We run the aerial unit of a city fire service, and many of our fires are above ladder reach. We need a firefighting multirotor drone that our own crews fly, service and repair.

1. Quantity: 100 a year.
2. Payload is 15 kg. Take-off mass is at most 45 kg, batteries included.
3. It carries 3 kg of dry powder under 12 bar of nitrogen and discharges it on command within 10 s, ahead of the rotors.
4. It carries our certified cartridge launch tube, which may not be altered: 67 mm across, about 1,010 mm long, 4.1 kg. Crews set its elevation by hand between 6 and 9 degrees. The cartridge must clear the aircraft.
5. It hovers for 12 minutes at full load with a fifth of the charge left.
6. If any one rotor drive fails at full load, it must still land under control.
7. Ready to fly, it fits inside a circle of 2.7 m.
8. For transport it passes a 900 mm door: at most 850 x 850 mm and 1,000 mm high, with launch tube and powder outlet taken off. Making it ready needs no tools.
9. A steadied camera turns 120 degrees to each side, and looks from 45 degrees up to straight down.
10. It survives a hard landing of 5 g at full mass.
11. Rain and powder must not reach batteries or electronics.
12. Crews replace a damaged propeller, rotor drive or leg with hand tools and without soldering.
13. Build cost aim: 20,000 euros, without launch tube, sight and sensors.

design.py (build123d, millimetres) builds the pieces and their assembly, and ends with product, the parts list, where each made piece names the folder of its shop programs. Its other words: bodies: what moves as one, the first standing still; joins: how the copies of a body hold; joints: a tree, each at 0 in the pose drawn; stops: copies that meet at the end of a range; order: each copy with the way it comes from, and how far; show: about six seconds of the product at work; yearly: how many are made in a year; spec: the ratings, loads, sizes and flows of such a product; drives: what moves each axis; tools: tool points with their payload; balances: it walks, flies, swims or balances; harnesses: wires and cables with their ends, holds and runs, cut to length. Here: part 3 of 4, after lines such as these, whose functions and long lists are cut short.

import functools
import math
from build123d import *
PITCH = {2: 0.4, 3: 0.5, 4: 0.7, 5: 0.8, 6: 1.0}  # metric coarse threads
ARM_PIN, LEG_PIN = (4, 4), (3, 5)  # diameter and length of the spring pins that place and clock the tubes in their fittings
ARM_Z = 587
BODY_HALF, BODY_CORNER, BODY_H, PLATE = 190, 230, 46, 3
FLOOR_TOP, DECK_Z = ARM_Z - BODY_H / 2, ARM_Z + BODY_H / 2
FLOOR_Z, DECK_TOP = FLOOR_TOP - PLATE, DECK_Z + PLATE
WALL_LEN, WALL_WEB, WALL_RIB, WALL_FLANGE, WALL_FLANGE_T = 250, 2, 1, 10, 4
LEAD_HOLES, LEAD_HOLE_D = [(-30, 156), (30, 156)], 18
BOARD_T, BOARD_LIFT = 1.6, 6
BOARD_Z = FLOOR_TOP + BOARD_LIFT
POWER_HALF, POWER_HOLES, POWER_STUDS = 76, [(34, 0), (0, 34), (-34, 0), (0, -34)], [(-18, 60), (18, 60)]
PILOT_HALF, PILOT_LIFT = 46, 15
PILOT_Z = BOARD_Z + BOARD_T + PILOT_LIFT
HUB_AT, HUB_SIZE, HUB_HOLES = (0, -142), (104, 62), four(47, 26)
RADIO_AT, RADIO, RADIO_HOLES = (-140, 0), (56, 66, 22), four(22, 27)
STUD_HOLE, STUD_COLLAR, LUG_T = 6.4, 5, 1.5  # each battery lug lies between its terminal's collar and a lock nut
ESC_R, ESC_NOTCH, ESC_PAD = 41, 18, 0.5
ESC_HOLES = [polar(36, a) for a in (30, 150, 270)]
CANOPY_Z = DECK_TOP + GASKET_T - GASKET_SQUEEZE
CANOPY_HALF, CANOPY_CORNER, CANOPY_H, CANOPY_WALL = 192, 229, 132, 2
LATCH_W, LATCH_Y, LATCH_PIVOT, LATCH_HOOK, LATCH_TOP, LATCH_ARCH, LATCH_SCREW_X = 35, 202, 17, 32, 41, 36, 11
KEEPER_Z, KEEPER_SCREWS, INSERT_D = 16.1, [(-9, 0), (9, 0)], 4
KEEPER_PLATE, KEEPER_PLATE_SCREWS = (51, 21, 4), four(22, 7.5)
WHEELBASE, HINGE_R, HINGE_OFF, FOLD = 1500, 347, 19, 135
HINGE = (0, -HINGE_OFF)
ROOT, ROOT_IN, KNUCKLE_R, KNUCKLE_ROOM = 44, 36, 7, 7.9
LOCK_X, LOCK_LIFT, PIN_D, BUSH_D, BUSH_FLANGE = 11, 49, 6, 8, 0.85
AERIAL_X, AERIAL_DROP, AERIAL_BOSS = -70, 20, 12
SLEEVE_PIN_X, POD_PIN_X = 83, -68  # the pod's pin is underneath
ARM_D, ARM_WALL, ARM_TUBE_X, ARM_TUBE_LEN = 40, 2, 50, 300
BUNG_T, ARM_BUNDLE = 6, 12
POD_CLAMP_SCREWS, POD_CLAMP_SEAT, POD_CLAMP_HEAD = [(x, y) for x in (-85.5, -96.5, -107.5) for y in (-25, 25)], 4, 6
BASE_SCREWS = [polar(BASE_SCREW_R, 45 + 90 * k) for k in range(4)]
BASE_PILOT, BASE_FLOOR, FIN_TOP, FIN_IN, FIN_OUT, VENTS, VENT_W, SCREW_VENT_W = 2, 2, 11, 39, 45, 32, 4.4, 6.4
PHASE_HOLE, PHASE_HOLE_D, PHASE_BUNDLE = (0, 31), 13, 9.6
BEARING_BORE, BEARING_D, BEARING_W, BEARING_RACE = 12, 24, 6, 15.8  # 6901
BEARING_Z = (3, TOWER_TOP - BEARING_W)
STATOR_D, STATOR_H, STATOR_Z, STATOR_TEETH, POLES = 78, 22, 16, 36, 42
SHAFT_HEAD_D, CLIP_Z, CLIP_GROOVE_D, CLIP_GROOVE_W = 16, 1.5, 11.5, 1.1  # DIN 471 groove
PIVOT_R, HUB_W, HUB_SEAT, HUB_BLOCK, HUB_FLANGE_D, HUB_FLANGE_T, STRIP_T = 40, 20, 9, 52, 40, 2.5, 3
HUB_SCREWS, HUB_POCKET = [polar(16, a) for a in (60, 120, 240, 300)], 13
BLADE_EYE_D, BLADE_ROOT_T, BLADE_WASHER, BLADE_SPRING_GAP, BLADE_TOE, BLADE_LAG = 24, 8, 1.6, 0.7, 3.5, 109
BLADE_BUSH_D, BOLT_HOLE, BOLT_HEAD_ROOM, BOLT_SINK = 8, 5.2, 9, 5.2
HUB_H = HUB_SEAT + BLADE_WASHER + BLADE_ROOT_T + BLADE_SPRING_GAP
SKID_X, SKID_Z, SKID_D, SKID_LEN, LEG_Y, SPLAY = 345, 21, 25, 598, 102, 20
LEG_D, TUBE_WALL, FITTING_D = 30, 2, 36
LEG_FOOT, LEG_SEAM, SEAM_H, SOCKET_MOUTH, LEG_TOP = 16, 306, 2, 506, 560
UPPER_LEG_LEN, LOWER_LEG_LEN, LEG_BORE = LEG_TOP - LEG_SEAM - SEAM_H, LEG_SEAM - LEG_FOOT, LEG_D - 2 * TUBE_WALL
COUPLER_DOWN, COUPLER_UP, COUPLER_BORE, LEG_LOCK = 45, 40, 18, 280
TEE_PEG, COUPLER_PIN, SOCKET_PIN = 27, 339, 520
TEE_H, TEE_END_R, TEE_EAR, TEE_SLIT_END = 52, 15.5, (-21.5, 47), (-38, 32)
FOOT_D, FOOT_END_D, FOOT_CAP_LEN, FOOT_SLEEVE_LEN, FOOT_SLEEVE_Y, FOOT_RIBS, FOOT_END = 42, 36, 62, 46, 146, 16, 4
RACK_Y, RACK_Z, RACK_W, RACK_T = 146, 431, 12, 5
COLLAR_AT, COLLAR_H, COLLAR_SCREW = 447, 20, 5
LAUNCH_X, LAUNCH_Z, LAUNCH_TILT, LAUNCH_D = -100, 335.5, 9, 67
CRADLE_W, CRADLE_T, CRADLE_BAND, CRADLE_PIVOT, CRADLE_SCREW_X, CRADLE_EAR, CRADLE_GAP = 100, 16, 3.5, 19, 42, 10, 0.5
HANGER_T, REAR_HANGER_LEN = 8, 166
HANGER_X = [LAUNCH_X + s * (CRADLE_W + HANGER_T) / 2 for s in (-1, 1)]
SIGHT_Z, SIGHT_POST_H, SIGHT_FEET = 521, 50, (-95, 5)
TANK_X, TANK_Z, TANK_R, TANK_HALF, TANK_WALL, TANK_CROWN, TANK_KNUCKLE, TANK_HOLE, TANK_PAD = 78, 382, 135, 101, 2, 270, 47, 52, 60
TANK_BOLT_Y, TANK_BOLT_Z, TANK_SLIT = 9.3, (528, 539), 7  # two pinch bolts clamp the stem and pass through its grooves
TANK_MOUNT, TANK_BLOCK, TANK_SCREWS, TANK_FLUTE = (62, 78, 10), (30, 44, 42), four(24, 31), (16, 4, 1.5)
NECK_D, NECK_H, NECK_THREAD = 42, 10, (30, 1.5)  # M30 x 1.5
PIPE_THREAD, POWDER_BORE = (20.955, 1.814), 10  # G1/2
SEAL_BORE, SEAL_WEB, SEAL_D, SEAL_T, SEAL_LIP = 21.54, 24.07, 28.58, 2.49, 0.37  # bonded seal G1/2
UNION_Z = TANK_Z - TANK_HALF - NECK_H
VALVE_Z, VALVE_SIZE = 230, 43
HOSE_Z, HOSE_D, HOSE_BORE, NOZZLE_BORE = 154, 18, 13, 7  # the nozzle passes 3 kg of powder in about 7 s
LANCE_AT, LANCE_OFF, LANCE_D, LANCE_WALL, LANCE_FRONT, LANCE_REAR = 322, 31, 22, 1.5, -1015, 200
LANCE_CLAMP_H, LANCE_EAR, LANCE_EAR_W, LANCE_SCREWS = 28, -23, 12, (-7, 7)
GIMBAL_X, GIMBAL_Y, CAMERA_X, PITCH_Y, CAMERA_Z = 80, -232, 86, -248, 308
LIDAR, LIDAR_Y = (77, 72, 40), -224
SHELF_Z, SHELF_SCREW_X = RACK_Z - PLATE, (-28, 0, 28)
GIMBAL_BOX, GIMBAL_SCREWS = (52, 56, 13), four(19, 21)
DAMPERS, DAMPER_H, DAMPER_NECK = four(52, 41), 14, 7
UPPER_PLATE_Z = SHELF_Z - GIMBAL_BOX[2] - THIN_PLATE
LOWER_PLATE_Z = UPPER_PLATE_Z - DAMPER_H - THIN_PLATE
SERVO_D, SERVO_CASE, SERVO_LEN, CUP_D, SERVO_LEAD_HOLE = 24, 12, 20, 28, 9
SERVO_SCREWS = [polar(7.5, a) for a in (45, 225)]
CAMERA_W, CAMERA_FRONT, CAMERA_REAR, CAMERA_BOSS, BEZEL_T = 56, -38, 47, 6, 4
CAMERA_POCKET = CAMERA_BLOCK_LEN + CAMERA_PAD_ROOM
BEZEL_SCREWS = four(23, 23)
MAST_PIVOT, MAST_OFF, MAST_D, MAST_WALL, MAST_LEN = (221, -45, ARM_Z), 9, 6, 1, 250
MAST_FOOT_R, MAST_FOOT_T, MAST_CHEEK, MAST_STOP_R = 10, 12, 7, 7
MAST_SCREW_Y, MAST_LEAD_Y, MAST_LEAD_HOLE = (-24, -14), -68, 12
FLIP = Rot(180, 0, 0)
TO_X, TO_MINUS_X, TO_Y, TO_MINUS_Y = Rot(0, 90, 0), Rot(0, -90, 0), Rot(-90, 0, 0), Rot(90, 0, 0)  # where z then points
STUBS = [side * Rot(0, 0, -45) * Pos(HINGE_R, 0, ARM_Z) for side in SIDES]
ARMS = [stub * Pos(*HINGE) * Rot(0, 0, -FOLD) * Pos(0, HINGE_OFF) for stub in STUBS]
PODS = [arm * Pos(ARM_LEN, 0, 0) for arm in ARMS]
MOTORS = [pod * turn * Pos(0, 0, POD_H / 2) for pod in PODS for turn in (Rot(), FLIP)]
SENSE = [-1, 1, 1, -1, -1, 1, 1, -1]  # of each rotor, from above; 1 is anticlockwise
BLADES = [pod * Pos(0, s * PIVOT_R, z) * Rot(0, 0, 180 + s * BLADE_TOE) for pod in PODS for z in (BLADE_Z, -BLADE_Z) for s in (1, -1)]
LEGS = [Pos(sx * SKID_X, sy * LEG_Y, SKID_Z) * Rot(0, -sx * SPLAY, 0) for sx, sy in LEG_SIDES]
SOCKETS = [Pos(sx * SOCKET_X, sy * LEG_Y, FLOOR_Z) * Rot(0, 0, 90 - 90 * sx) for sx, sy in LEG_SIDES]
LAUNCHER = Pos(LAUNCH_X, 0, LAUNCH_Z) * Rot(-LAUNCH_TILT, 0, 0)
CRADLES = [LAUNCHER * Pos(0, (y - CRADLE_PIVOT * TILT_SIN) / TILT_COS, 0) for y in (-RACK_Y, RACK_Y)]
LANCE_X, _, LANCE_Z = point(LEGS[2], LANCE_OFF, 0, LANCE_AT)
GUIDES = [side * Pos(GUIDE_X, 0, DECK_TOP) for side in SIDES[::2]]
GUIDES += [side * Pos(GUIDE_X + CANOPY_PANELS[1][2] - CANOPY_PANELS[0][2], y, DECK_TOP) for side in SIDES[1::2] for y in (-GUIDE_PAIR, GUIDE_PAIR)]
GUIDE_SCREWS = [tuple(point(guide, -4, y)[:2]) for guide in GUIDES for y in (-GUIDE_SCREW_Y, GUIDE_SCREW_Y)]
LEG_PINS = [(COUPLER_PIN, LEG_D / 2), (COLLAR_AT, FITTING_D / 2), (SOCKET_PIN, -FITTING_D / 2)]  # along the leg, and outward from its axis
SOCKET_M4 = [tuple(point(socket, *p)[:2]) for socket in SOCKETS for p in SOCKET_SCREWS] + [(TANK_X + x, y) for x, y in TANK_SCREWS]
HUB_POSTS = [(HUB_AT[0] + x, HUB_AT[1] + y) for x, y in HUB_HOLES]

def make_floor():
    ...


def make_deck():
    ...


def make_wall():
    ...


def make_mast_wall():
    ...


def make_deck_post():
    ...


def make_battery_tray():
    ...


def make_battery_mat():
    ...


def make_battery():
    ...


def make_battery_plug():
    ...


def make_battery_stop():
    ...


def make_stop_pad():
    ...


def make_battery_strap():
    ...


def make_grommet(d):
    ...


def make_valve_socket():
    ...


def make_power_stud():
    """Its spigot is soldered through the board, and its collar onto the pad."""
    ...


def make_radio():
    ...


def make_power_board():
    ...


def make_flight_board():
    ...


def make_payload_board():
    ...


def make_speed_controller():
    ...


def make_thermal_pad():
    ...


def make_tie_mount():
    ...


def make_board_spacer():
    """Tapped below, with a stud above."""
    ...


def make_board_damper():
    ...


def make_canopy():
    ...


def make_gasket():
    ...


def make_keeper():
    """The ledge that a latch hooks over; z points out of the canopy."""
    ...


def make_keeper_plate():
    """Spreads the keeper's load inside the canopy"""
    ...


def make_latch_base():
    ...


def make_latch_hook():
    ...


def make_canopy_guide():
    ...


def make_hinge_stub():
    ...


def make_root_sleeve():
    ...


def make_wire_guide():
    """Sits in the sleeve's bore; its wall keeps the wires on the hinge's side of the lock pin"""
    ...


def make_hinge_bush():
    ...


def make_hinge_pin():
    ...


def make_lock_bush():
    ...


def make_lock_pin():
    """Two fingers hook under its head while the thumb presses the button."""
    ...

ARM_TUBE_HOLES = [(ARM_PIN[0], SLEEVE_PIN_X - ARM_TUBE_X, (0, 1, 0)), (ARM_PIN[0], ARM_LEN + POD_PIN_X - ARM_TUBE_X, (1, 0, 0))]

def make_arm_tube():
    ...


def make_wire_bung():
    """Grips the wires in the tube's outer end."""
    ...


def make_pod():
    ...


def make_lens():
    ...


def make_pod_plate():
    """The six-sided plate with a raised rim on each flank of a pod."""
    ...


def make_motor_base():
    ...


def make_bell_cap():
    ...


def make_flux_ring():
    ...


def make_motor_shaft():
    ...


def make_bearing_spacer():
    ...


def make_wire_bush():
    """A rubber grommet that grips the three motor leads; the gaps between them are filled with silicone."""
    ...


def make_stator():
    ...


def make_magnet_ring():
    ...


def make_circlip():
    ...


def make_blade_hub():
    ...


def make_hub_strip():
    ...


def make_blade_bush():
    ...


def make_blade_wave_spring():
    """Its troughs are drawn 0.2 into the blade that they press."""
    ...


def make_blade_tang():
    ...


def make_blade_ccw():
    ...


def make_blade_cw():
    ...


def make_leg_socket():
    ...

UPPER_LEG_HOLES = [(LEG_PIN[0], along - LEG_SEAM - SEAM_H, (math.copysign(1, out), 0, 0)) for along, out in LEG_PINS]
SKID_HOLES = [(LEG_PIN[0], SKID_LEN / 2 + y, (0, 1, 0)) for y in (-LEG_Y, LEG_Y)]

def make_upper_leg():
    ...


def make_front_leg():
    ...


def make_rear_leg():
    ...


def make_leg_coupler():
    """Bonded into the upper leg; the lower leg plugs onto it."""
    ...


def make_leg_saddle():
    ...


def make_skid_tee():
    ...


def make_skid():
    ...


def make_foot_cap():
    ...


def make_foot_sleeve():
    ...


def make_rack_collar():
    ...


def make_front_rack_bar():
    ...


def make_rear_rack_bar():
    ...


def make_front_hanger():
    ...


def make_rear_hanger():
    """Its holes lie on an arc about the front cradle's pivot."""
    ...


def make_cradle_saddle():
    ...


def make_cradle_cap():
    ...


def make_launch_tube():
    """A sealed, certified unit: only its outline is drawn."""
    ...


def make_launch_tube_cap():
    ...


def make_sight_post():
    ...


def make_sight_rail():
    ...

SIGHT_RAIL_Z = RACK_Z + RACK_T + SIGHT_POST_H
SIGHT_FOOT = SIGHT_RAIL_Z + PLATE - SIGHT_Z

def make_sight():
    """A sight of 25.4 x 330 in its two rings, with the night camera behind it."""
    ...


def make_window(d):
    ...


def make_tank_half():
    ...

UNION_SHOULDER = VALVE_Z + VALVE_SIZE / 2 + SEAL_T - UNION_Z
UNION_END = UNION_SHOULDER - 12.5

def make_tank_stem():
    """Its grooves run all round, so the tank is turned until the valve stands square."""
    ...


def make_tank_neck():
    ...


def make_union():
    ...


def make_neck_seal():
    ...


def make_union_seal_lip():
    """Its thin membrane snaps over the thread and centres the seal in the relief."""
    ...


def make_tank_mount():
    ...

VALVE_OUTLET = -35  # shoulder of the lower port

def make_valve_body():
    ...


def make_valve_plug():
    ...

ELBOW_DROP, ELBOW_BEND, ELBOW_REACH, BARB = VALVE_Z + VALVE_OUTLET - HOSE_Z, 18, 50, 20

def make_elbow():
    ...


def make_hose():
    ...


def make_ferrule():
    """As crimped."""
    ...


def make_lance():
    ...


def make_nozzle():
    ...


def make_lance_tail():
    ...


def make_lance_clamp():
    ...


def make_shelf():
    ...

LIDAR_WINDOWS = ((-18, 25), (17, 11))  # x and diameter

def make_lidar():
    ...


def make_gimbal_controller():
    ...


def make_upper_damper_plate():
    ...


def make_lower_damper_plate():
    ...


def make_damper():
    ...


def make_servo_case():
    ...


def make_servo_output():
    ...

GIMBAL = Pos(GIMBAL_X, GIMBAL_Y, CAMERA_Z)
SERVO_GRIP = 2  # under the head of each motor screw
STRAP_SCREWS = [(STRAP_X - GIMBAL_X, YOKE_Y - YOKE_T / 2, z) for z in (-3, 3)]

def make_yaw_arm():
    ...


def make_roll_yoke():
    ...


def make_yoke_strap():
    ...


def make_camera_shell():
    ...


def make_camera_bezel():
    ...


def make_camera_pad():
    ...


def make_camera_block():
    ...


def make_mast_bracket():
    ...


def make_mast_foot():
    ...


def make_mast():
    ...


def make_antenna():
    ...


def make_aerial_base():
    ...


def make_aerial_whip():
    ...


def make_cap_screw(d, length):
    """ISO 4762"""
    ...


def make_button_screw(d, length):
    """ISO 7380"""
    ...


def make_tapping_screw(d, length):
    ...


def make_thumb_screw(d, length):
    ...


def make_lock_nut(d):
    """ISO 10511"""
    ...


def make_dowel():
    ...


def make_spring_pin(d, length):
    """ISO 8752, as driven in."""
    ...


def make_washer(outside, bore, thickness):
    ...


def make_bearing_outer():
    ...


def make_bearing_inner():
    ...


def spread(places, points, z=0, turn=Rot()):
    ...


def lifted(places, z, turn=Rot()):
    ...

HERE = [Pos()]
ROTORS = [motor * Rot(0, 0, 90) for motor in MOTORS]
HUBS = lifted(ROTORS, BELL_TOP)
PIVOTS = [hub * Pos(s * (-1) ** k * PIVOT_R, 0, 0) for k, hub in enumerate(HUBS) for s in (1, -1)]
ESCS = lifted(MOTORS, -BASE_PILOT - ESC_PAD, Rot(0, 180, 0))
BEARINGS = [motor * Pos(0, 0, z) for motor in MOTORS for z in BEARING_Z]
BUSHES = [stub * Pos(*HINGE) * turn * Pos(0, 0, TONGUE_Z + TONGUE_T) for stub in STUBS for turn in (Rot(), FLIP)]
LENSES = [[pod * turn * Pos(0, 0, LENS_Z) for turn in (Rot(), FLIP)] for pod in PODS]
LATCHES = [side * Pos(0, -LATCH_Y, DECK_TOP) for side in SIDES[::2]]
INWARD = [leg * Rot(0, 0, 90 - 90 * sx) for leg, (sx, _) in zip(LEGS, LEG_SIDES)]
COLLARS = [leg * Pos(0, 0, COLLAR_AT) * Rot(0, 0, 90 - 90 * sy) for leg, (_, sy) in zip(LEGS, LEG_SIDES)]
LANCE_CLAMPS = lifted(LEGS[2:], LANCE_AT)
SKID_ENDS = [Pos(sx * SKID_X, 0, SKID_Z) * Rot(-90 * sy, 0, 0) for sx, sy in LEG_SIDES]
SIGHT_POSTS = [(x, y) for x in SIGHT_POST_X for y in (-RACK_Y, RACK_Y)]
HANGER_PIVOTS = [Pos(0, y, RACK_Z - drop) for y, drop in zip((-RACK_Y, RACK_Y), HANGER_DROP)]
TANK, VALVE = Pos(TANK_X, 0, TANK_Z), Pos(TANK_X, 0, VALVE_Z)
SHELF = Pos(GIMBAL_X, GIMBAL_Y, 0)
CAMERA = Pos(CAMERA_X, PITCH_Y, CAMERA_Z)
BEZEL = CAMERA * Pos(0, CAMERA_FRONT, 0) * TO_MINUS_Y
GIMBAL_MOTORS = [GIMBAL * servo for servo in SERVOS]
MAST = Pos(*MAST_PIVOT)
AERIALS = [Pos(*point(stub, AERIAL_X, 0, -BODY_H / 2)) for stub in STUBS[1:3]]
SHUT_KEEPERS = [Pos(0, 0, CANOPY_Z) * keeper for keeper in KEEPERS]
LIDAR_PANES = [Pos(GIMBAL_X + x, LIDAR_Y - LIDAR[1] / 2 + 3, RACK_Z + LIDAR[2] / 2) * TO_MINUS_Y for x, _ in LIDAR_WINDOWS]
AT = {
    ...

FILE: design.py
    "Flight board": lifted(HERE, PILOT_Z),
    "Flight board screw": spread(HERE, POWER_HOLES, PILOT_Z + BOARD_T),
    "Payload board": spread(HERE, [HUB_AT], BOARD_Z),
    "Payload board nut": spread(HERE, HUB_POSTS, BOARD_Z + BOARD_T),
    "Gasket": lifted(HERE, DECK_TOP),
    "Canopy": lifted(HERE, CANOPY_Z),
    "Keeper": SHUT_KEEPERS,
    "Keeper insert": spread(SHUT_KEEPERS, KEEPER_SCREWS, 0, FLIP),
    "Keeper plate": lifted(SHUT_KEEPERS, -CANOPY_WALL, FLIP),
    "Keeper plate screw": spread(SHUT_KEEPERS, KEEPER_PLATE_SCREWS),
    "Keeper screw": spread(SHUT_KEEPERS, KEEPER_SCREWS, -CANOPY_WALL - KEEPER_PLATE[2], FLIP),
    "Latch base": LATCHES,
    "Latch hook": LATCHES,
    "Latch screw": spread(LATCHES, [(-LATCH_SCREW_X, 0), (LATCH_SCREW_X, 0)], -PLATE, FLIP),
    "Canopy guide": GUIDES,
    "Guide screw": spread(HERE, GUIDE_SCREWS, DECK_Z, FLIP),
    "Hinge stub": STUBS,
    "Hinge bush": BUSHES,
    "Hinge wave washer": lifted(BUSHES, BUSH_FLANGE),
    "Root sleeve": ARMS,
    "Hinge pin": spread(ARMS, [HINGE], ROOT / 2),
    "Hinge nut": spread(ARMS, [HINGE], -ROOT / 2, FLIP),
    "Lock bush": spread(ARMS, [(LOCK_X, 0)], -ROOT / 2),
    "Lock pin": spread(ARMS, [(LOCK_X, 0)], ROOT / 2),
    "Arm tube": spread(ARMS, [(ARM_TUBE_X, 0)], 0, TO_X),
    "Wire guide": ARMS,
    "Sleeve pin": spread(ARMS, [(SLEEVE_PIN_X, ROOT / 2 - 0.2)], 0, TO_Y),
    "Pod pin": spread(PODS, [(POD_PIN_X, 0)], -ROOT / 2, FLIP),
    "Wire bung": spread(ARMS, [(ARM_TUBE_X + ARM_TUBE_LEN - BUNG_T, 0)], 0, TO_X),
    "Pod": PODS,
    "Pod clamp screw": spread(PODS, POD_CLAMP_SCREWS, POD_CLAMP_SEAT),
    "Pod plate": [pod * Rot(0, 0, angle) for pod in PODS for angle in (-71, 71)],
    "Green lens": LENSES[0] + LENSES[3],
    "Red lens": LENSES[1] + LENSES[2],
    "Motor base": MOTORS,
    "Motor screw": spread(MOTORS, BASE_SCREWS, BASE_FLOOR),
    "Wire bush": spread(MOTORS, [PHASE_HOLE], -BASE_PILOT),
    "Stator": lifted(MOTORS, STATOR_Z),
    "Bearing outer": BEARINGS,
    "Bearing inner": BEARINGS,
    "Bearing spacer": lifted(MOTORS, BEARING_Z[0] + BEARING_W),
    "Thermal pad": lifted(ESCS, -ESC_PAD),
    "Speed controller": ESCS,
    "Controller screw": spread(ESCS, ESC_HOLES, BOARD_T),
    "Bell cap": ROTORS,
    "Flux ring": ROTORS,
    "Magnet ring": lifted(ROTORS, STATOR_Z),
    "Motor shaft": ROTORS,
    "Shaft shim": lifted(ROTORS, CLIP_Z + 1),
    "Circlip": lifted(ROTORS, CLIP_Z),
    "Blade hub": HUBS,
    "Hub screw": spread(HUBS, HUB_SCREWS, HUB_FLANGE_T),
    "Hub strip": lifted(HUBS, HUB_H),
    "Strip screw": lifted(HUBS, HUB_H + STRIP_T),
    "Blade bolt": lifted(PIVOTS, BOLT_SINK, FLIP),
    "Blade bush": lifted(PIVOTS, HUB_SEAT),
    "Friction washer": lifted(PIVOTS, HUB_SEAT),
    "Blade wave spring": lifted(PIVOTS, HUB_H - BLADE_SPRING_GAP),
    "Blade nut": lifted(PIVOTS, HUB_H + STRIP_T),

    "Blade tang": BLADES,
    "Blade CCW": [place for k, place in enumerate(BLADES) if SENSE[k // 2] > 0],
    "Blade CW": [place for k, place in enumerate(BLADES) if SENSE[k // 2] < 0],
    "Leg socket": SOCKETS,
    "Socket screw": spread(HERE, SOCKET_M4, FLOOR_TOP),
    "Upper leg": lifted(INWARD, LEG_SEAM + SEAM_H),
    **{name: spread(INWARD, [(out, 0)], along, TO_X if out > 0 else TO_MINUS_X) for name, (along, out) in zip(("Coupler pin", "Collar pin", "Socket pin"), LEG_PINS)},
    "Leg coupler": lifted(INWARD, LEG_SEAM),
    "Front leg": lifted(INWARD[::2], LEG_FOOT),
    "Rear leg": lifted(INWARD[1::2], LEG_FOOT),
    "Leg saddle": lifted(INWARD[1::2], LEG_LOCK),
    "Leg knob": spread(INWARD[1::2], [(-LEG_D / 2 - 4, 0)], LEG_LOCK, TO_MINUS_X),
    "Skid tee": LEGS,
    "Tee screw": [leg * Pos(5, *TEE_EAR) * TO_X for leg in LEGS],
    "Tee peg": spread(INWARD, [(FITTING_D / 2, 0)], TEE_PEG, TO_X),
    "Tee pin": lifted(LEGS, -TEE_END_R, FLIP),
    "Skid": spread(LEGS[::2], [(0, LEG_Y - SKID_LEN / 2)], 0, TO_Y),
    "Foot sleeve": lifted(SKID_ENDS, FOOT_SLEEVE_Y),
    "Foot cap": lifted(SKID_ENDS, (SKID_LEN - FOOT_CAP_LEN) / 2 + FOOT_END),
    "Rack collar": COLLARS,
    "Front rack bar": [Pos(0, -RACK_Y, RACK_Z)],
    "Rear rack bar": [Pos(0, RACK_Y, RACK_Z)],
    "Rack screw": [collar * Pos(0, RACK_Y + RACK_W / 2 - 3 - LEG_Y, z) * TO_Y for collar in COLLARS for z in (-COLLAR_SCREW, COLLAR_SCREW)],
    "Front hanger": [Pos(x, -RACK_Y, RACK_Z) for x in HANGER_X],
    "Rear hanger": [Pos(x, RACK_Y, RACK_Z) for x in HANGER_X],
    "Hanger knob": [Pos(x, y, RACK_Z + RACK_T) for y in (-RACK_Y, RACK_Y) for x in HANGER_X],
    "Cradle saddle": CRADLES,
    "Cradle cap": lifted(CRADLES, 0, Rot(0, 180, 0)),
    "Cradle screw": spread(CRADLES, [(-CRADLE_SCREW_X, 0), (CRADLE_SCREW_X, 0)], -CRADLE_EAR, FLIP),
    "Cradle knob": spread(HANGER_PIVOTS, [(HANGER_X[0] - HANGER_T / 2, 0)], 0, TO_MINUS_X),
    "Cradle pivot screw": spread(HANGER_PIVOTS, [(HANGER_X[1] + HANGER_T / 2, 0)], 0, TO_X),
    "Launch tube": [LAUNCHER],
    "Launch tube cap": [LAUNCHER],
    "Sight post": spread(HERE, SIGHT_POSTS, RACK_Z + RACK_T),
    "Sight post screw": spread(HERE, SIGHT_POSTS, RACK_Z, FLIP),
    "Sight rail": [Pos(LAUNCH_X, 0, SIGHT_RAIL_Z)],
    "Rail screw": spread(HERE, SIGHT_POSTS, SIGHT_RAIL_Z + PLATE),
    "Sight": [Pos(LAUNCH_X, 0, SIGHT_Z)],
    "Sight lens": [Pos(LAUNCH_X, -212, SIGHT_Z) * TO_MINUS_Y],
    "Sight screw": [Pos(LAUNCH_X, y, SIGHT_RAIL_Z) * FLIP for y in SIGHT_FEET],
    "Tank mount": [Pos(TANK_X, 0, FLOOR_Z)],
    "Tank bolt": [Pos(TANK_X + TANK_BLOCK[0] / 2, TANK_BOLT_Y, z) * TO_X for z in TANK_BOLT_Z],
    "Tank nut": [Pos(TANK_X - TANK_BLOCK[0] / 2, TANK_BOLT_Y, z) * TO_MINUS_X for z in TANK_BOLT_Z],
    "Tank half": [TANK, TANK * FLIP],
    "Tank stem": lifted([TANK], TANK_HALF),
    "Tank neck": lifted([TANK * FLIP], TANK_HALF),
    "Neck seal": [Pos(TANK_X, 0, UNION_Z + 0.8)],
    "Union": [Pos(TANK_X, 0, UNION_Z)],
    "Union seal": lifted([VALVE], VALVE_SIZE / 2),
    "Union seal lip": lifted([VALVE], VALVE_SIZE / 2),
    "Valve body": [VALVE],
    "Valve plug": [VALVE],
    "Elbow": lifted([VALVE], VALVE_OUTLET),
    "Hose": HERE,
    "Ferrule": [Pos(TANK_X, ELBOW_REACH - BARB + 1, HOSE_Z) * TO_Y, Pos(LANCE_X, LANCE_REAR + 9, LANCE_Z) * TO_Y],
    "Lance clamp": LANCE_CLAMPS,
    "Lance clamp screw": [clamp * Pos(LANCE_EAR, -LANCE_EAR_W / 2, z) * TO_MINUS_Y for clamp in LANCE_CLAMPS for z in LANCE_SCREWS],
    "Lance knob": spread(LANCE_CLAMPS, [(LANCE_OFF, 0)], LANCE_D / 2 + 8),
    "Lance": [Pos(LANCE_X, LANCE_FRONT, LANCE_Z) * TO_Y],
    "Nozzle": [Pos(LANCE_X, LANCE_FRONT, LANCE_Z) * TO_MINUS_Y],
    "Lance tail": [Pos(LANCE_X, LANCE_REAR, LANCE_Z) * TO_Y],
    "Shelf": lifted([SHELF], SHELF_Z),
    "Shelf screw": [Pos(GIMBAL_X + x, -RACK_Y, SHELF_Z) * FLIP for x in SHELF_SCREW_X],
    "Lidar": [Pos(GIMBAL_X, LIDAR_Y, RACK_Z)],
    "Lidar lens": LIDAR_PANES[:1],
    "Lidar window": LIDAR_PANES[1:],
    "Gimbal controller": lifted([SHELF], SHELF_Z - GIMBAL_BOX[2]),
    "Gimbal screw": spread([SHELF], GIMBAL_SCREWS, UPPER_PLATE_Z, FLIP),
    "Upper damper plate": lifted([SHELF], UPPER_PLATE_Z),
    "Lower damper plate": lifted([SHELF], LOWER_PLATE_Z),
    "Damper": spread([SHELF], DAMPERS, UPPER_PLATE_Z - DAMPER_H / 2),
    "Gimbal motor": GIMBAL_MOTORS,
    "Gimbal motor output": GIMBAL_MOTORS,
    "Case screw": spread(GIMBAL_MOTORS, SERVO_SCREWS, -SERVO_GRIP, FLIP),
    "Output screw": spread(GIMBAL_MOTORS, SERVO_SCREWS, SERVO_LEN + SERVO_GRIP),
    "Yaw arm": [GIMBAL],
    "Roll yoke": [GIMBAL],
    "Yoke strap": [GIMBAL],
    "Strap screw": [GIMBAL * Pos(x + 3, y, z) * TO_X for x, y, z in STRAP_SCREWS],
    "Camera shell": [CAMERA],
    "Camera pad": lifted([BEZEL], -CAMERA_POCKET),
    "Camera block": [CAMERA],
    "Camera lens": lifted([BEZEL], 2),
    "Camera bezel": [BEZEL],
    "Bezel screw": spread([BEZEL], BEZEL_SCREWS, BEZEL_T),
    "Mast bracket": [MAST],
    "Mast bracket screw": [Pos(BODY_HALF - WALL_RIB - WALL_WEB, y, ARM_Z) * TO_MINUS_X for y in MAST_SCREW_Y],
    "Mast stop pin": [MAST * Pos(0, MAST_FOOT_T / 2 - 2, -MAST_STOP_R) * TO_Y],
    "Mast washer": [MAST * Pos(0, MAST_FOOT_T / 2, 0) * TO_Y],
    "Mast knob": [MAST * Pos(0, -MAST_FOOT_T / 2, 0) * TO_MINUS_Y],
    "Mast foot": [MAST],
    "Mast": [MAST * Pos(-MAST_OFF, 0, -4)],
    "Antenna": [MAST * Pos(-MAST_OFF, 0, MAST_LEN - 4)],
    "Aerial base": AERIALS,
    "Aerial whip": lifted(AERIALS, -AERIAL_DROP),
}


def placed(name, piece):
    return [place * piece for place in AT[name]]


if __name__ == "__main__":
    assembly = Compound(children=[
        *placed("Floor", make_floor()),  # Floor
        *placed("Deck", make_deck()),  # Deck
        *placed("Wall", make_wall()),  # Wall
        *placed("Mast wall", make_mast_wall()),  # Mast wall
        *placed("Deck post", make_deck_post()),  # Deck post
        *placed("Stub screw", make_button_screw(4, 12)),  # Stub screw
        *placed("Wall screw", make_button_screw(3, 8)),  # Wall screw
        *placed("Post screw", make_button_screw(3, 10)),  # Post screw
        *placed("Tray screw", make_button_screw(3, 12)),  # Tray screw
        *placed("Battery tray", make_battery_tray()),  # Battery tray
        *placed("Battery mat", make_battery_mat()),  # Battery mat
        *placed("Battery", make_battery()),  # Battery
        *placed("Battery strap", make_battery_strap()),  # Battery strap
        *placed("Battery stop", make_battery_stop()),  # Battery stop
        *placed("Stop pad", make_stop_pad()),  # Stop pad
        *placed("Battery plug", make_battery_plug()),  # Battery plug
        *placed("Grommet", make_grommet(LEAD_HOLE_D)),  # Grommet
        *placed("Mast grommet", make_grommet(MAST_LEAD_HOLE)),  # Mast grommet
        *placed("Valve socket", make_valve_socket()),  # Valve socket
        *placed("Valve socket screw", make_button_screw(3, 12)),  # Valve socket screw
        *placed("Valve socket nut", make_lock_nut(3)),  # Valve socket nut
        *placed("Radio", make_radio()),  # Radio
        *placed("Radio screw", make_button_screw(3, 8)),  # Radio screw
        *placed("Board spacer", make_board_spacer()),  # Board spacer
        *placed("Spacer screw", make_button_screw(3, 6)),  # Spacer screw
        *placed("Power board", make_power_board()),  # Power board
        *placed("Tie mount", make_tie_mount()),  # Tie mount
        *placed("Power stud", make_power_stud()),  # Power stud
        *placed("Power nut", make_lock_nut(6)),  # Power nut
        *placed("Board damper", make_board_damper()),  # Board damper
        *placed("Flight board", make_flight_board()),  # Flight board
        *placed("Flight board screw", make_button_screw(3, 6)),  # Flight board screw
        *placed("Payload board", make_payload_board()),  # Payload board
        *placed("Payload board nut", make_lock_nut(3)),  # Payload board nut
        *placed("Gasket", make_gasket()),  # Gasket
        *placed("Canopy", make_canopy()),  # Canopy
        *placed("Keeper", make_keeper()),  # Keeper
        *placed("Keeper insert", make_washer(INSERT_D, 3, -4)),  # Keeper insert
        *placed("Keeper screw", make_button_screw(3, 10)),  # Keeper screw
        *placed("Keeper plate", make_keeper_plate()),  # Keeper plate
        *placed("Keeper plate screw", make_tapping_screw(2.2, 6.5)),  # Keeper plate screw
        *placed("Latch base", make_latch_base()),  # Latch base
        *placed("Latch hook", make_latch_hook()),  # Latch hook
        *placed("Latch screw", make_button_screw(3, 8)),  # Latch screw
        *placed("Canopy guide", make_canopy_guide()),  # Canopy guide
        *placed("Guide screw", make_tapping_screw(2.9, 9.5)),  # Guide screw
        *placed("Hinge stub", make_hinge_stub()),  # Hinge stub
        *placed("Hinge bush", make_hinge_bush()),  # Hinge bush
        *placed("Hinge wave washer", make_washer(12, 6.4, 0.5)),  # Hinge wave washer
        *placed("Root sleeve", make_root_sleeve()),  # Root sleeve
        *placed("Hinge pin", make_hinge_pin()),  # Hinge pin
        *placed("Hinge nut", make_lock_nut(5)),  # Hinge nut
        *placed("Lock bush", make_lock_bush()),  # Lock bush
        *placed("Lock pin", make_lock_pin()),  # Lock pin
        *placed("Arm tube", make_arm_tube()),  # Arm tube
        *placed("Sleeve pin", make_spring_pin(*ARM_PIN)),  # Sleeve pin
        *placed("Pod pin", make_spring_pin(*ARM_PIN)),  # Pod pin
        *placed("Wire guide", make_wire_guide()),  # Wire guide
        *placed("Wire bung", make_wire_bung()),  # Wire bung
        *placed("Pod", make_pod()),  # Pod
        *placed("Pod clamp screw", make_cap_screw(3, 10)),  # Pod clamp screw
        *placed("Pod plate", make_pod_plate()),  # Pod plate
        *placed("Green lens", make_lens()),  # Green lens
        *placed("Red lens", make_lens()),  # Red lens
        *placed("Motor base", make_motor_base()),  # Motor base
        *placed("Motor screw", make_cap_screw(3, 8)),  # Motor screw
        *placed("Wire bush", make_wire_bush()),  # Wire bush
        *placed("Stator", make_stator()),  # Stator
        *placed("Bearing outer", make_bearing_outer()),  # Bearing outer
        *placed("Bearing inner", make_bearing_inner()),  # Bearing inner
        *placed("Bearing spacer", make_bearing_spacer()),  # Bearing spacer
        *placed("Thermal pad", make_thermal_pad()),  # Thermal pad
        *placed("Speed controller", make_speed_controller()),  # Speed controller
        *placed("Controller screw", make_button_screw(3, 6)),  # Controller screw
        *placed("Bell cap", make_bell_cap()),  # Bell cap
        *placed("Flux ring", make_flux_ring()),  # Flux ring
        *placed("Magnet ring", make_magnet_ring()),  # Magnet ring
        *placed("Motor shaft", make_motor_shaft()),  # Motor shaft
        *placed("Shaft shim", make_washer(15.6, 12.2, 0.5)),  # Shaft shim
        *placed("Circlip", make_circlip()),  # Circlip
        *placed("Blade hub", make_blade_hub()),  # Blade hub
        *placed("Hub screw", make_button_screw(3, 8)),  # Hub screw
        *placed("Hub strip", make_hub_strip()),  # Hub strip
        *placed("Strip screw", make_button_screw(5, 12)),  # Strip screw
        *placed("Blade bolt", make_cap_screw(5, 25)),  # Blade bolt
        *placed("Blade bush", make_blade_bush()),  # Blade bush
        *placed("Friction washer", make_washer(16, 8.4, BLADE_WASHER)),  # Friction washer
        *placed("Blade wave spring", make_blade_wave_spring()),  # Blade wave spring
        *placed("Blade nut", make_lock_nut(5)),  # Blade nut
        *placed("Blade tang", make_blade_tang()),  # Blade tang
        *placed("Blade CCW", make_blade_ccw()),  # Blade CCW
        *placed("Blade CW", make_blade_cw()),  # Blade CW
        *placed("Leg socket", make_leg_socket()),  # Leg socket
        *placed("Socket screw", make_cap_screw(4, 12)),  # Socket screw
        *placed("Upper leg", make_upper_leg()),  # Upper leg
        *placed("Socket pin", make_spring_pin(*LEG_PIN)),  # Socket pin
        *placed("Collar pin", make_spring_pin(*LEG_PIN)),  # Collar pin
        *placed("Coupler pin", make_spring_pin(*LEG_PIN)),  # Coupler pin
        *placed("Leg coupler", make_leg_coupler()),  # Leg coupler
        *placed("Front leg", make_front_leg()),  # Front leg
        *placed("Rear leg", make_rear_leg()),  # Rear leg
        *placed("Leg saddle", make_leg_saddle()),  # Leg saddle
        *placed("Leg knob", make_thumb_screw(4, 12)),  # Leg knob
        *placed("Skid tee", make_skid_tee()),  # Skid tee
        *placed("Tee screw", make_cap_screw(3, 10)),  # Tee screw
        *placed("Tee peg", make_button_screw(4, 6)),  # Tee peg
        *placed("Tee pin", make_spring_pin(*LEG_PIN)),  # Tee pin
        *placed("Skid", make_skid()),  # Skid
        *placed("Foot sleeve", make_foot_sleeve()),  # Foot sleeve
        *placed("Foot cap", make_foot_cap()),  # Foot cap
        *placed("Rack collar", make_rack_collar()),  # Rack collar
        *placed("Front rack bar", make_front_rack_bar()),  # Front rack bar
        *placed("Rear rack bar", make_rear_rack_bar()),  # Rear rack bar
        *placed("Rack screw", make_cap_screw(3, 16)),  # Rack screw
        *placed("Front hanger", make_front_hanger()),  # Front hanger
        *placed("Rear hanger", make_rear_hanger()),  # Rear hanger
        *placed("Hanger knob", make_thumb_screw(4, 12)),  # Hanger knob
        *placed("Cradle saddle", make_cradle_saddle()),  # Cradle saddle
        *placed("Cradle cap", make_cradle_cap()),  # Cradle cap
        *placed("Cradle screw", make_cap_screw(4, 20)),  # Cradle screw
        *placed("Cradle knob", make_thumb_screw(4, 16)),  # Cradle knob
        *placed("Cradle pivot screw", make_thumb_screw(4, 16)),  # Cradle pivot screw
        *placed("Launch tube", make_launch_tube()),  # Launch tube
        *placed("Launch tube cap", make_launch_tube_cap()),  # Launch tube cap
        *placed("Sight post", make_sight_post()),  # Sight post
        *placed("Sight post screw", make_button_screw(3, 12)),  # Sight post screw
        *placed("Sight rail", make_sight_rail()),  # Sight rail
        *placed("Rail screw", make_button_screw(3, 10)),  # Rail screw
        *placed("Sight", make_sight()),  # Sight
        *placed("Sight lens", make_window(45)),  # Sight lens
        *placed("Sight screw", make_button_screw(4, 10)),  # Sight screw
        *placed("Tank mount", make_tank_mount()),  # Tank mount
        *placed("Tank bolt", make_cap_screw(5, 40)),  # Tank bolt
        *placed("Tank nut", make_lock_nut(5)),  # Tank nut
        *placed("Tank half", make_tank_half()),  # Tank half
        *placed("Tank stem", make_tank_stem()),  # Tank stem
        *placed("Tank neck", make_tank_neck()),  # Tank neck
        *placed("Neck seal", make_neck_seal()),  # Neck seal
        *placed("Union", make_union()),  # Union
        *placed("Union seal", make_washer(SEAL_D, SEAL_WEB, SEAL_T)),  # Union seal
        *placed("Union seal lip", make_union_seal_lip()),  # Union seal lip
        *placed("Valve body", make_valve_body()),  # Valve body
        *placed("Valve plug", make_valve_plug()),  # Valve plug
        *placed("Elbow", make_elbow()),  # Elbow
        *placed("Hose", make_hose()),  # Hose
        *placed("Ferrule", make_ferrule()),  # Ferrule
        *placed("Lance clamp", make_lance_clamp()),  # Lance clamp
        *placed("Lance clamp screw", make_cap_screw(3, 12)),  # Lance clamp screw
        *placed("Lance knob", make_thumb_screw(4, 8)),  # Lance knob
        *placed("Lance", make_lance()),  # Lance
        *placed("Nozzle", make_nozzle()),  # Nozzle
        *placed("Lance tail", make_lance_tail()),  # Lance tail
        *placed("Shelf", make_shelf()),  # Shelf
        *placed("Shelf screw", make_button_screw(3, 8)),  # Shelf screw
        *placed("Lidar", make_lidar()),  # Lidar
        *placed("Lidar lens", make_window(LIDAR_WINDOWS[0][1])),  # Lidar lens
        *placed("Lidar window", make_window(LIDAR_WINDOWS[1][1])),  # Lidar window
        *placed("Gimbal controller", make_gimbal_controller()),  # Gimbal controller
        *placed("Gimbal screw", make_cap_screw(3, 25)),  # Gimbal screw
        *placed("Upper damper plate", make_upper_damper_plate()),  # Upper damper plate
        *placed("Lower damper plate", make_lower_damper_plate()),  # Lower damper plate
        *placed("Damper", make_damper()),  # Damper
        *placed("Gimbal motor", make_servo_case()),  # Gimbal motor
        *placed("Gimbal motor output", make_servo_output()),  # Gimbal motor output
        *placed("Case screw", make_cap_screw(2, 6)),  # Case screw
        *placed("Output screw", make_cap_screw(2, 6)),  # Output screw
        *placed("Yaw arm", make_yaw_arm()),  # Yaw arm
        *placed("Roll yoke", make_roll_yoke()),  # Roll yoke
        *placed("Yoke strap", make_yoke_strap()),  # Yoke strap
        *placed("Strap screw", make_tapping_screw(2.2, 9.5)),  # Strap screw
        *placed("Camera shell", make_camera_shell()),  # Camera shell
        *placed("Camera pad", make_camera_pad()),  # Camera pad
        *placed("Camera block", make_camera_block()),  # Camera block
        *placed("Camera lens", make_window(39)),  # Camera lens
        *placed("Camera bezel", make_camera_bezel()),  # Camera bezel
        *placed("Bezel screw", make_tapping_screw(2.2, 9.5)),  # Bezel screw
        *placed("Mast bracket", make_mast_bracket()),  # Mast bracket
        *placed("Mast bracket screw", make_button_screw(3, 8)),  # Mast bracket screw
        *placed("Mast stop pin", make_dowel()),  # Mast stop pin
        *placed("Mast washer", make_washer(10, 5.3, 1)),  # Mast washer
        *placed("Mast knob", make_thumb_screw(5, 20)),  # Mast knob
        *placed("Mast foot", make_mast_foot()),  # Mast foot
        *placed("Mast", make_mast()),  # Mast
        *placed("Antenna", make_antenna()),  # Antenna
        *placed("Aerial base", make_aerial_base()),  # Aerial base
        *placed("Aerial whip", make_aerial_whip()),  # Aerial whip
    ])


# ---------------------------------------------------------------- the product

def every(*names):
    return [f"{name}-{k + 1}" for name in names for k in range(len(AT[name]))]


def share(k, parts, *names):
    """The copies that belong to the k-th of so many like sub-assemblies."""
    return [copy for name in names for copy in every(name)[k * len(AT[name]) // parts:(k + 1) * len(AT[name]) // parts]]


def made(folder, material, finish, **more):
    return {"folder": folder, "material": material, "finish": finish, **more}


def bought(name, finish, grams, **more):
    return {"bought": name, "finish": finish, "grams": grams, **more}


def carbon_tube(d, wall, length, holes=0):
    name = f"roll-wrapped carbon fibre tube {d} x {d - 2 * wall:g}, {length} long" + (f", cross-drilled {holes} x" if holes else "")
    return bought(name, WEAVE, round(CARBON_DENSITY * math.pi * (d - wall) * wall * length / 1000), material=CARBON)


def thread(size, start, end, male=False):
    d, pitch = size if isinstance(size, tuple) else (size, PITCH[size])
    return {"male": male, "d": d, "pitch": pitch, "from": list(start), "to": list(end)}


def threads(d, points, z0, z1):
    return [thread(d, (x, y, z0), (x, y, z1)) for x, y in points]


# The tubes are stock sizes, rolled on a mandrel: bore +0.1/-0, a 3K twill face, and lengthwise E 90 GPa and 600 MPa at least.
# They come cut to length and cross-drilled, with their cut edges sealed.
CARBON, CARBON_DENSITY = "carbon fibre epoxy", 1.55
PLATE_STOCK = "G10 laminate"
BLADE_STOCK = "PA6-GF30"
TANK_STEEL = "structural steel S355"
ALU, HARD_ALU = "aluminium 6061-T6", "aluminium 7075-T6"
ANODISED, WEAVE, GREY, BLACK = "#3e3f41 anodised", "#2c2c2e plastic", "#6b6c6e plastic", "#1e1e20 plastic"
MOTOR_KIT = "frameless outrunner motor 78 x 22, 36 slots in 0.2 mm laminations, 42 poles of N42SH, 100 rpm/V, 50 V, 36 A continuous, 55 A peak"
LATCH = "spring catch 35 wide with its own return spring"
VALVE_UNIT = "plug valve G1/2 with spring-return gear motor actuator 12 V 6 W, 16 bar, with burst disc, gauge and charging ports"
GIMBAL_MOTOR = "brushless gimbal servo motor 24 x 20, 12 V, with two bearings, magnetic encoder, driver and slip ring"
BONDED_SEAL = "self-centring bonded seal G 1/2, 21.54 x 28.58 x 2.49, nitrile, 400 bar"
LAUNCH_UNIT = "certified extinguishing-cartridge launch tube, sealed unit"
SIGHT_UNIT, LIDAR_UNIT = "sight 3-9 x, tube 25.4, with night camera 12 V 2 W", "lidar 100 m, 20 x 3 degrees, 12 V 3 W"
CAMERA_UNIT, AERIAL_UNIT = "zoom camera block 12 MP 4K, 12 V 4 W", "whip aerial 2.4 and 5.8 GHz, M6 stud"

PIECES = {
    **{name: made(name.lower().replace(" ", "_"), material, finish) for material, finish, names in (
        (PLATE_STOCK, WEAVE, ["Floor", "Deck", "Battery tray", "Sight rail", "Shelf", "Upper damper plate", "Lower damper plate"]),
        ("aluminium 6063-T6", ANODISED, ["Wall", "Mast wall", "Battery stop"]),
        (HARD_ALU, ANODISED, ["Hinge stub", "Root sleeve", "Blade hub", "Blade tang", "Hub strip", "Front rack bar", "Rear rack bar", "Tank mount"]),
        (ALU, ANODISED, ["Deck post", "Pod", "Motor base", "Bell cap", "Leg socket", "Skid tee", "Rack collar", "Front hanger", "Rear hanger", "Cradle saddle",
                         "Cradle cap", "Sight post", "Lance clamp", "Mast bracket"]),
        (ALU, "aluminium", ["Leg coupler", "Bearing spacer"]),
        ("FR4", "green plastic", ["Power board", "Flight board", "Payload board", "Speed controller"]),
        ("PA12", "#3e3f41 plastic", ["Keeper", "Keeper plate", "Canopy guide", "Wire guide", "Pod plate", "Leg saddle", "Mast foot", "Yaw arm"]),
        ("PA12", GREY, ["Roll yoke", "Yoke strap", "Camera shell", "Camera bezel"]),
        ("rubber EPDM", "#3a3a3c plastic", ["Foot sleeve", "Foot cap", "Wire bung"]),
        ("foam", BLACK, ["Battery mat", "Stop pad", "Gasket", "Camera pad"]),
        ("silicone", "grey plastic", ["Thermal pad"]),
        ("PC-ABS", "#e2302a plastic", ["Canopy"]),
        ("phosphor bronze", "bronze", ["Hinge bush"]),
        ("stainless steel 303", "stainless steel", ["Lock bush", "Motor shaft", "Blade bush"]),
        ("stainless steel 420", "stainless steel", ["Hinge pin"]),
        ("mild steel S235", "#4c4d4f paint", ["Flux ring"]),
        (BLADE_STOCK, BLACK, ["Blade CCW", "Blade CW"]),
        (TANK_STEEL, "#b01a16 paint", ["Tank half", "Tank stem"]),
        ("brass C360", "brass", ["Nozzle", "Lance tail"])) for name in names},
    "Arm tube": carbon_tube(ARM_D, ARM_WALL, ARM_TUBE_LEN, len(ARM_TUBE_HOLES)),
    "Upper leg": carbon_tube(LEG_D, TUBE_WALL, UPPER_LEG_LEN, len(UPPER_LEG_HOLES)),
    "Front leg": carbon_tube(LEG_D, TUBE_WALL, LOWER_LEG_LEN, 1),
    "Rear leg": carbon_tube(LEG_D, TUBE_WALL, LOWER_LEG_LEN, 2),
    "Skid": carbon_tube(SKID_D, TUBE_WALL, SKID_LEN, len(SKID_HOLES)),
    "Lance": carbon_tube(LANCE_D, LANCE_WALL, LANCE_REAR - LANCE_FRONT),
    "Mast": carbon_tube(MAST_D, MAST_WALL, MAST_LEN),
    "Green lens": made("lens", "resin", "#19e63c plastic"),
    "Red lens": made("lens", "resin", "#ff3344 plastic"),
    "Tank neck": made("tank_neck", TANK_STEEL, "#b01a16 paint", threads=[thread(NECK_THREAD, (0, 0, NECK_H - 1.6), (0, 0, -4))]),
    "Union": made("union", "brass C360", "chrome", threads=[thread(NECK_THREAD, (0, 0, 0), (0, 0, 13), True),
                                                            thread(PIPE_THREAD, (0, 0, UNION_SHOULDER), (0, 0, UNION_END), True)]),
    # Machine screws are class 10.9, with a locking patch where no lock nut holds them; their finish is black zinc-nickel
    **{name: {"bought": size, "finish": "blackened steel"} for size, names in (
        ("ISO7380 M3x6", ["Spacer screw", "Flight board screw", "Controller screw"]),
        ("ISO7380 M3x8", ["Wall screw", "Radio screw", "Latch screw", "Shelf screw", "Mast bracket screw"]),
        ("ISO7380 M3x10", ["Post screw", "Rail screw", "Keeper screw"]), ("ISO7380 M3x12", ["Tray screw", "Sight post screw", "Valve socket screw"]),
        ("ISO7380 M4x6", ["Tee peg"]), ("ISO7380 M4x10", ["Sight screw"]), ("ISO7380 M5x12", ["Strip screw"]),
        ("ISO4762 M2x6", ["Case screw", "Output screw"]), ("ISO4762 M3x10", ["Pod clamp screw", "Tee screw"]),
        ("ISO4762 M3x12", ["Lance clamp screw"]), ("ISO4762 M3x16", ["Rack screw"]), ("ISO4762 M3x25", ["Gimbal screw"]),
        ("ISO7380 M3x8 with thread lock patch", ["Hub screw"]), ("ISO4762 M3x8 with thread lock patch", ["Motor screw"]),
        ("ISO7380 M4x12 with thread lock patch", ["Stub screw"]), ("ISO4762 M4x12 with thread lock patch", ["Socket screw"]),
        ("ISO4762 M4x20", ["Cradle screw"]), ("ISO4762 M5x40", ["Tank bolt"]), ("ISO4762 M5x25", ["Blade bolt"]),
        ("TAPPING 2.9x9.5", ["Guide screw"]), ("TAPPING 2.2x9.5", ["Strap screw", "Bezel screw"]), ("TAPPING 2.2x6.5", ["Keeper plate screw"]),
        ("ISO10511 M3", ["Payload board nut", "Valve socket nut"]), ("ISO10511 M5", ["Blade nut", "Hinge nut", "Tank nut"]), ("ISO10511 M6", ["Power nut"]),
        ("DIN137 M6", ["Hinge wave washer"]), ("ISO2338 2x10", ["Mast stop pin"])) for name in names},
    **{f"{name} pin": bought(f"slotted spring pin ISO 8752 {d} x {length}, stainless", "blackened steel", 0.2, material="stainless spring steel 301")
       for (d, length), names in ((ARM_PIN, ["Sleeve", "Pod"]), (LEG_PIN, ["Socket", "Collar", "Coupler", "Tee"])) for name in names},
    "Friction washer": {"bought": "NYLON M8", "finish": BLACK},
    "Blade wave spring": bought("wave spring 8.3 x 15 x 0.25, three waves, free height 1.05, 230 N/mm", "stainless steel", 0.25, material="stainless spring steel 301", flexible=True),
    "Keeper insert": {"bought": "INSERT M3x4"},
    "Power stud": bought("solder terminal with M6 stud, tinned brass, 240 A", "zinc steel", 8, material="brass C360",
                         threads=[thread(6, (0, 0, STUD_COLLAR), (0, 0, STUD_COLLAR + 10), True)]),
    "Mast washer": {"bought": "NYLON M5", "finish": BLACK},
    "Bearing outer": {"bought": "BEARING 6901"},
    "Bearing inner": {"bought": "BEARING 6901"},
    **{name: bought(f"thumb screw M{d} x {length}, stainless stud with nylon tip and locking patch", "#4c4d4f plastic", 6, material="stainless steel 304",
                    threads=[thread(d, (0, 0, 0), (0, 0, -length), True)])
       for name, d, length in (("Leg knob", 4, 12), ("Hanger knob", 4, 12), ("Cradle knob", 4, 16), ("Cradle pivot screw", 4, 16), ("Lance knob", 4, 8), ("Mast knob", 5, 20))},
    "Shaft shim": bought("shim ring 12.2 x 15.6 x 0.5, picked to take up the end play", "stainless steel", 0.3, material="stainless spring steel 301"),
    "Circlip": bought("shaft circlip DIN 471 12 x 1", "blackened steel", 0.7, material="spring steel", flexible=True),
    "Wire bush": bought("rubber grommet 9.4 x 13 for a 4 mm plate", BLACK, 0.7, material="silicone"),
    "Stator": bought(MOTOR_KIT, "copper", 480),
    "Magnet ring": bought(MOTOR_KIT, "zinc steel", 99),
    "Lock pin": bought("ball lock pin 6 x 45, mushroom head, 17-4 PH stainless hardened to H900, 16 kN double shear", "stainless steel", 19, material="stainless steel 17-4 PH"),
    "Battery": bought("lithium polymer battery 6S 22.8 V 44 Ah 25C with 200 A slow fuse, protection board, thermistor and polarised 250 A socket", "#24304a plastic", 5400),
    "Battery plug": bought("polarised two-pole anti-spark plug, 250 A, 80 V, solder cups for 50 mm2", BLACK, 45),
    "Battery strap": bought("hook-and-loop battery strap 25 x 900", BLACK, 26, material="fabric"),
    "Grommet": bought("rubber grommet 14 x 18 for a 3 mm plate", BLACK, 1, material="rubber EPDM"),
    "Mast grommet": bought("rubber grommet 8 x 12 for a 3 mm plate", BLACK, 1, material="rubber EPDM"),
    "Tie mount": bought("self-adhesive cable tie mount 16 x 20", BLACK, 1, material="PA6"),
    "Valve socket": bought("XT60E panel socket", "#d9a514 plastic", 5, material="PA6"),

    "Radio": bought("radio air unit for control and video, 2.4 and 5.8 GHz, 12 V 8 W", ANODISED, 110, threads=threads(3, RADIO_HOLES, 0, 7)),
    "Board spacer": bought("hexagon standoff M3 x 6, male and female", "brass", 1.4, material="brass C360",
                           threads=[thread(3, (0, 0, 0), (0, 0, 4.5)), thread(3, (0, 0, BOARD_LIFT), (0, 0, BOARD_LIFT + 6), True)]),
    "Board damper": bought("vibration mount 8 x 15 M3, two tapped holes", BLACK, 2,
                           threads=[thread(3, (0, 0, 0), (0, 0, 5.5)), thread(3, (0, 0, PILOT_LIFT), (0, 0, PILOT_LIFT - 5.5))]),
    "Latch base": bought(LATCH, "#3e3f41 plastic", 9, threads=threads(3, [(-LATCH_SCREW_X, 0), (LATCH_SCREW_X, 0)], 0, 7)),
    "Latch hook": bought(LATCH, "#3e3f41 plastic", 5),
    "Launch tube": bought(LAUNCH_UNIT, "#2a2a2c paint", 4000),
    "Launch tube cap": bought(LAUNCH_UNIT, "#d8d8d8 plastic", 60),
    "Sight": bought(SIGHT_UNIT, "#1e1e20 paint", 620, threads=threads(4, [(0, y) for y in SIGHT_FEET], SIGHT_FOOT, SIGHT_FOOT + 9)),
    "Sight lens": bought(SIGHT_UNIT, "chrome", 9, material="glass"),
    "Neck seal": {"bought": "ORING 30x2", "material": "rubber NBR"},
    "Union seal": bought(BONDED_SEAL, "zinc steel", 3.6, material="zinc steel"),
    "Union seal lip": bought(BONDED_SEAL, BLACK, 0.3, material="rubber NBR"),
    "Ferrule": bought("crimp ferrule for 18 mm hose", "stainless steel", 6, material="stainless steel 304"),
    "Valve body": bought(VALVE_UNIT, "#5c5d5f paint", 380, threads=[thread(PIPE_THREAD, (0, 0, VALVE_SIZE / 2), (0, 0, VALVE_SIZE / 2 - 11)),
                                                                     thread(PIPE_THREAD, (0, 0, VALVE_OUTLET), (0, 0, VALVE_OUTLET - 9), True)]),
    "Valve plug": bought(VALVE_UNIT, "stainless steel", 50),
    "Elbow": bought("swept full-bore hose elbow G1/2 with ratcheted hand wheel and O-ring, 16 bar, for 13 mm hose", "chrome", 100, material="stainless steel 304", threads=[thread(PIPE_THREAD, (0, 0, 0), (0, 0, -9))]),
    "Hose": bought("steel-braided hose 18 x 13, 25 bar", "#b4b4b6 plastic", 170, material="rubber NBR"),
    "Lidar": bought(LIDAR_UNIT, "#8a8b8d paint", 240, threads=threads(3, [(x, y + GIMBAL_Y - LIDAR_Y) for x, y in GIMBAL_SCREWS], 0, 9)),
    "Lidar lens": bought(LIDAR_UNIT, "#101012 plastic", 2, material="glass"),
    "Lidar window": bought(LIDAR_UNIT, "#4c4d4f plastic", 0.3, material="glass"),
    "Gimbal controller": bought("gimbal controller and video box, 12 V 2 W", ANODISED, 45),
    "Damper": bought("gimbal damper ball 13 x 14, neck 7", "#4c4d4f plastic", 2, material="silicone"),
    "Gimbal motor": bought(GIMBAL_MOTOR, ANODISED, 24, threads=threads(2, SERVO_SCREWS, 0, 5)),
    "Gimbal motor output": bought(GIMBAL_MOTOR, ANODISED, 16, threads=threads(2, SERVO_SCREWS, SERVO_LEN, SERVO_LEN - 5)),
    "Camera block": bought(CAMERA_UNIT, BLACK, 150),
    "Camera lens": bought(CAMERA_UNIT, "chrome", 6, material="glass"),
    "Antenna": bought("satellite receiver and compass puck, 5 V 0.5 W", "#2c2c2e plastic", 40),
    "Aerial base": bought(AERIAL_UNIT, "#15152a plastic", 6, threads=[thread(6, (0, 0, 0), (0, 0, 9), True)]),
    "Aerial whip": bought(AERIAL_UNIT, "#15152a plastic", 14),
}

BLADE_COPIES = [f"Blade {'CCW' if SENSE[k // 2] > 0 else 'CW'}-{k // 4 * 2 + k % 2 + 1}" for k in range(len(BLADES))]
LENS_COPIES = [share(k, 2, f"{colour} lens") for colour, k in (("Green", 0), ("Red", 0), ("Red", 1), ("Green", 1))]
ON_ARM = ("Root sleeve", "Hinge pin", "Hinge nut", "Lock bush", "Wire guide", "Arm tube", "Sleeve pin", "Wire bung", "Pod", "Pod pin", "Pod clamp screw",
          "Pod plate", "Motor base", "Motor screw", "Wire bush", "Stator", "Bearing outer", "Thermal pad", "Speed controller", "Controller screw")
ON_ROTOR = ("Bell cap", "Flux ring", "Magnet ring", "Motor shaft", "Bearing inner", "Bearing spacer", "Shaft shim", "Circlip", "Blade hub", "Hub screw", "Hub strip",
            "Strip screw", "Blade bolt", "Blade bush", "Friction washer", "Blade wave spring", "Blade nut")
BODIES = {
    "frame": ["Floor-1"],
    **{f"arm {k + 1}": share(k, 4, *ON_ARM) + LENS_COPIES[k] for k in range(4)},
    **{f"pin {k + 1}": share(k, 4, "Lock pin") for k in range(4)},
    **{f"bell {k + 1}": share(k, 8, *ON_ROTOR) for k in range(8)},
    **{f"blade {k + 1}": [copy, f"Blade tang-{k + 1}"] for k, copy in enumerate(BLADE_COPIES)},
    "yaw arm": ["Yaw arm-1"] + share(0, 3, "Gimbal motor output", "Output screw") + share(1, 3, "Gimbal motor", "Case screw"),
    "yoke": every("Roll yoke", "Yoke strap", "Strap screw") + share(1, 3, "Gimbal motor output", "Output screw") + share(2, 3, "Gimbal motor", "Case screw"),
    "camera": every("Camera shell", "Camera pad", "Camera block", "Camera lens", "Camera bezel", "Bezel screw") + share(2, 3, "Gimbal motor output", "Output screw"),
    "canopy": every("Canopy", "Keeper", "Keeper insert", "Keeper screw", "Keeper plate", "Keeper plate screw"),
    **{f"hook {k + 1}": share(k, 2, "Latch hook") for k in range(2)},
    "mast": every("Mast foot", "Mast", "Antenna"),
    "plug": ["Valve plug-1"],
}


def joined(how, one, other):
    """Each copy of one to the copy of other that carries it."""
    ones, others = every(one), every(other)
    return [[copy, others[k * len(others) // len(ones)], how] for k, copy in enumerate(ones)]


# Flux rings and outer bearing rings are pressed with retaining compound, and the inserts are set with heat
# Carbon is kept off bare metal: by structural epoxy in the tubes' bonded seats, and by barrier compound in their clamps and on plugs and pins
JOINS = [join for how, pairs in (
    ("press", [("Hinge bush", "Hinge stub"), ("Lock bush", "Root sleeve"), ("Bearing outer", "Motor base"), ("Motor shaft", "Bell cap"),
               ("Flux ring", "Bell cap"), ("Foot sleeve", "Skid"), ("Foot cap", "Skid"), ("Wire bung", "Arm tube"), ("Keeper insert", "Keeper"),
               ("Mast stop pin", "Mast bracket"), ("Sleeve pin", "Root sleeve"), ("Pod pin", "Pod"), ("Socket pin", "Leg socket"), ("Collar pin", "Rack collar"),
               ("Coupler pin", "Leg coupler"), ("Tee pin", "Skid tee"), ("Battery plug", "Battery")]),
    ("glue", [("Arm tube", "Root sleeve"), ("Wire guide", "Root sleeve"), ("Pod plate", "Pod"),
              ("Stator", "Motor base"), ("Magnet ring", "Flux ring"), ("Upper leg", "Leg socket"),
              ("Leg coupler", "Upper leg"), ("Rack collar", "Upper leg"), ("Leg saddle", "Rear leg"), ("Skid tee", "Skid"), ("Nozzle", "Lance"), ("Lance tail", "Lance"),
              ("Gasket", "Deck"), ("Tie mount", "Floor"), ("Battery mat", "Battery tray"), ("Stop pad", "Battery stop"),
              ("Camera pad", "Camera shell"), ("Mast", "Mast foot"), ("Antenna", "Mast")]),
    ("clamp", [("Arm tube", "Pod"), ("Cradle saddle", "Launch tube"), ("Cradle cap", "Launch tube"), ("Tank mount", "Tank stem")]),
    ("snap", [("Damper", "Upper damper plate"), ("Damper", "Lower damper plate"), ("Wire bush", "Motor base"), ("Mast grommet", "Mast wall")]),
    ("solder", [("Power stud", "Power board")]),
    ("crimp", [("Ferrule", "Hose")]),
    ("weld", [("Tank stem", "Tank half")])) for pair in pairs for join in joined(how, *pair)]
# The upper inner ring of each motor is pressed on; the lower one slides on, with retaining compound
JOINS += [[ring_copy, f"Motor shaft-{k // 2 + 1}", "press" if k % 2 else "glue"] for k, ring_copy in enumerate(every("Bearing inner"))]
# These come fitted in their bought units, however their makers hold them
JOINS += [[f"{part}-1", f"{unit}-1", "glue"] for part, unit in (("Launch tube cap", "Launch tube"), ("Sight lens", "Sight"), ("Camera lens", "Camera block"))]
JOINS += [[copy, f"Blade tang-{k + 1}", "overmould"] for k, copy in enumerate(BLADE_COPIES)]
JOINS += [[lens, f"Pod-{k + 1}", "glue"] for k in range(4) for lens in LENS_COPIES[k]]
JOINS += [[f"Skid tee-{k + 1}", f"{'Rear' if k % 2 else 'Front'} leg-{k // 2 + 1}", "clamp"] for k in range(4)]
JOINS += [["Lance clamp-1", "Upper leg-3", "clamp"], ["Lance clamp-2", "Upper leg-4", "clamp"], ["Tank half-1", "Tank half-2", "weld"],  # TIG, all round
          ["Tank neck-1", "Tank half-2", "weld"], ["Hose-1", "Elbow-1", "crimp"], ["Hose-1", "Lance tail-1", "crimp"]]
JOINS += [[strap, held, "tie"] for strap in every("Battery strap") for held in every("Battery", "Battery tray")]  # drawn through a buckle and shut by hook and loop
JOINS += [[grommet, "Deck-1" if k > 1 else "Floor-1", "snap"] for k, grommet in enumerate(every("Grommet"))]

BLADE_OPEN = {f"blade fold {k + 1}": (90 + BLADE_TOE) * (1 if k % 2 else -1) for k in range(len(BLADES))}
UNLOCKED = {f"lock {k + 1}": LOCK_LIFT for k in range(4)}
UNFOLDED = {f"fold {k + 1}": FOLD for k in range(4)}


def hinge(name, on, moves, at, axis, span=None, **more):
    return {"name": name, "type": "hinge", "on": on, "moves": moves, "at": list(at), "axis": list(axis), **({"range": span} if span else {}), **more}
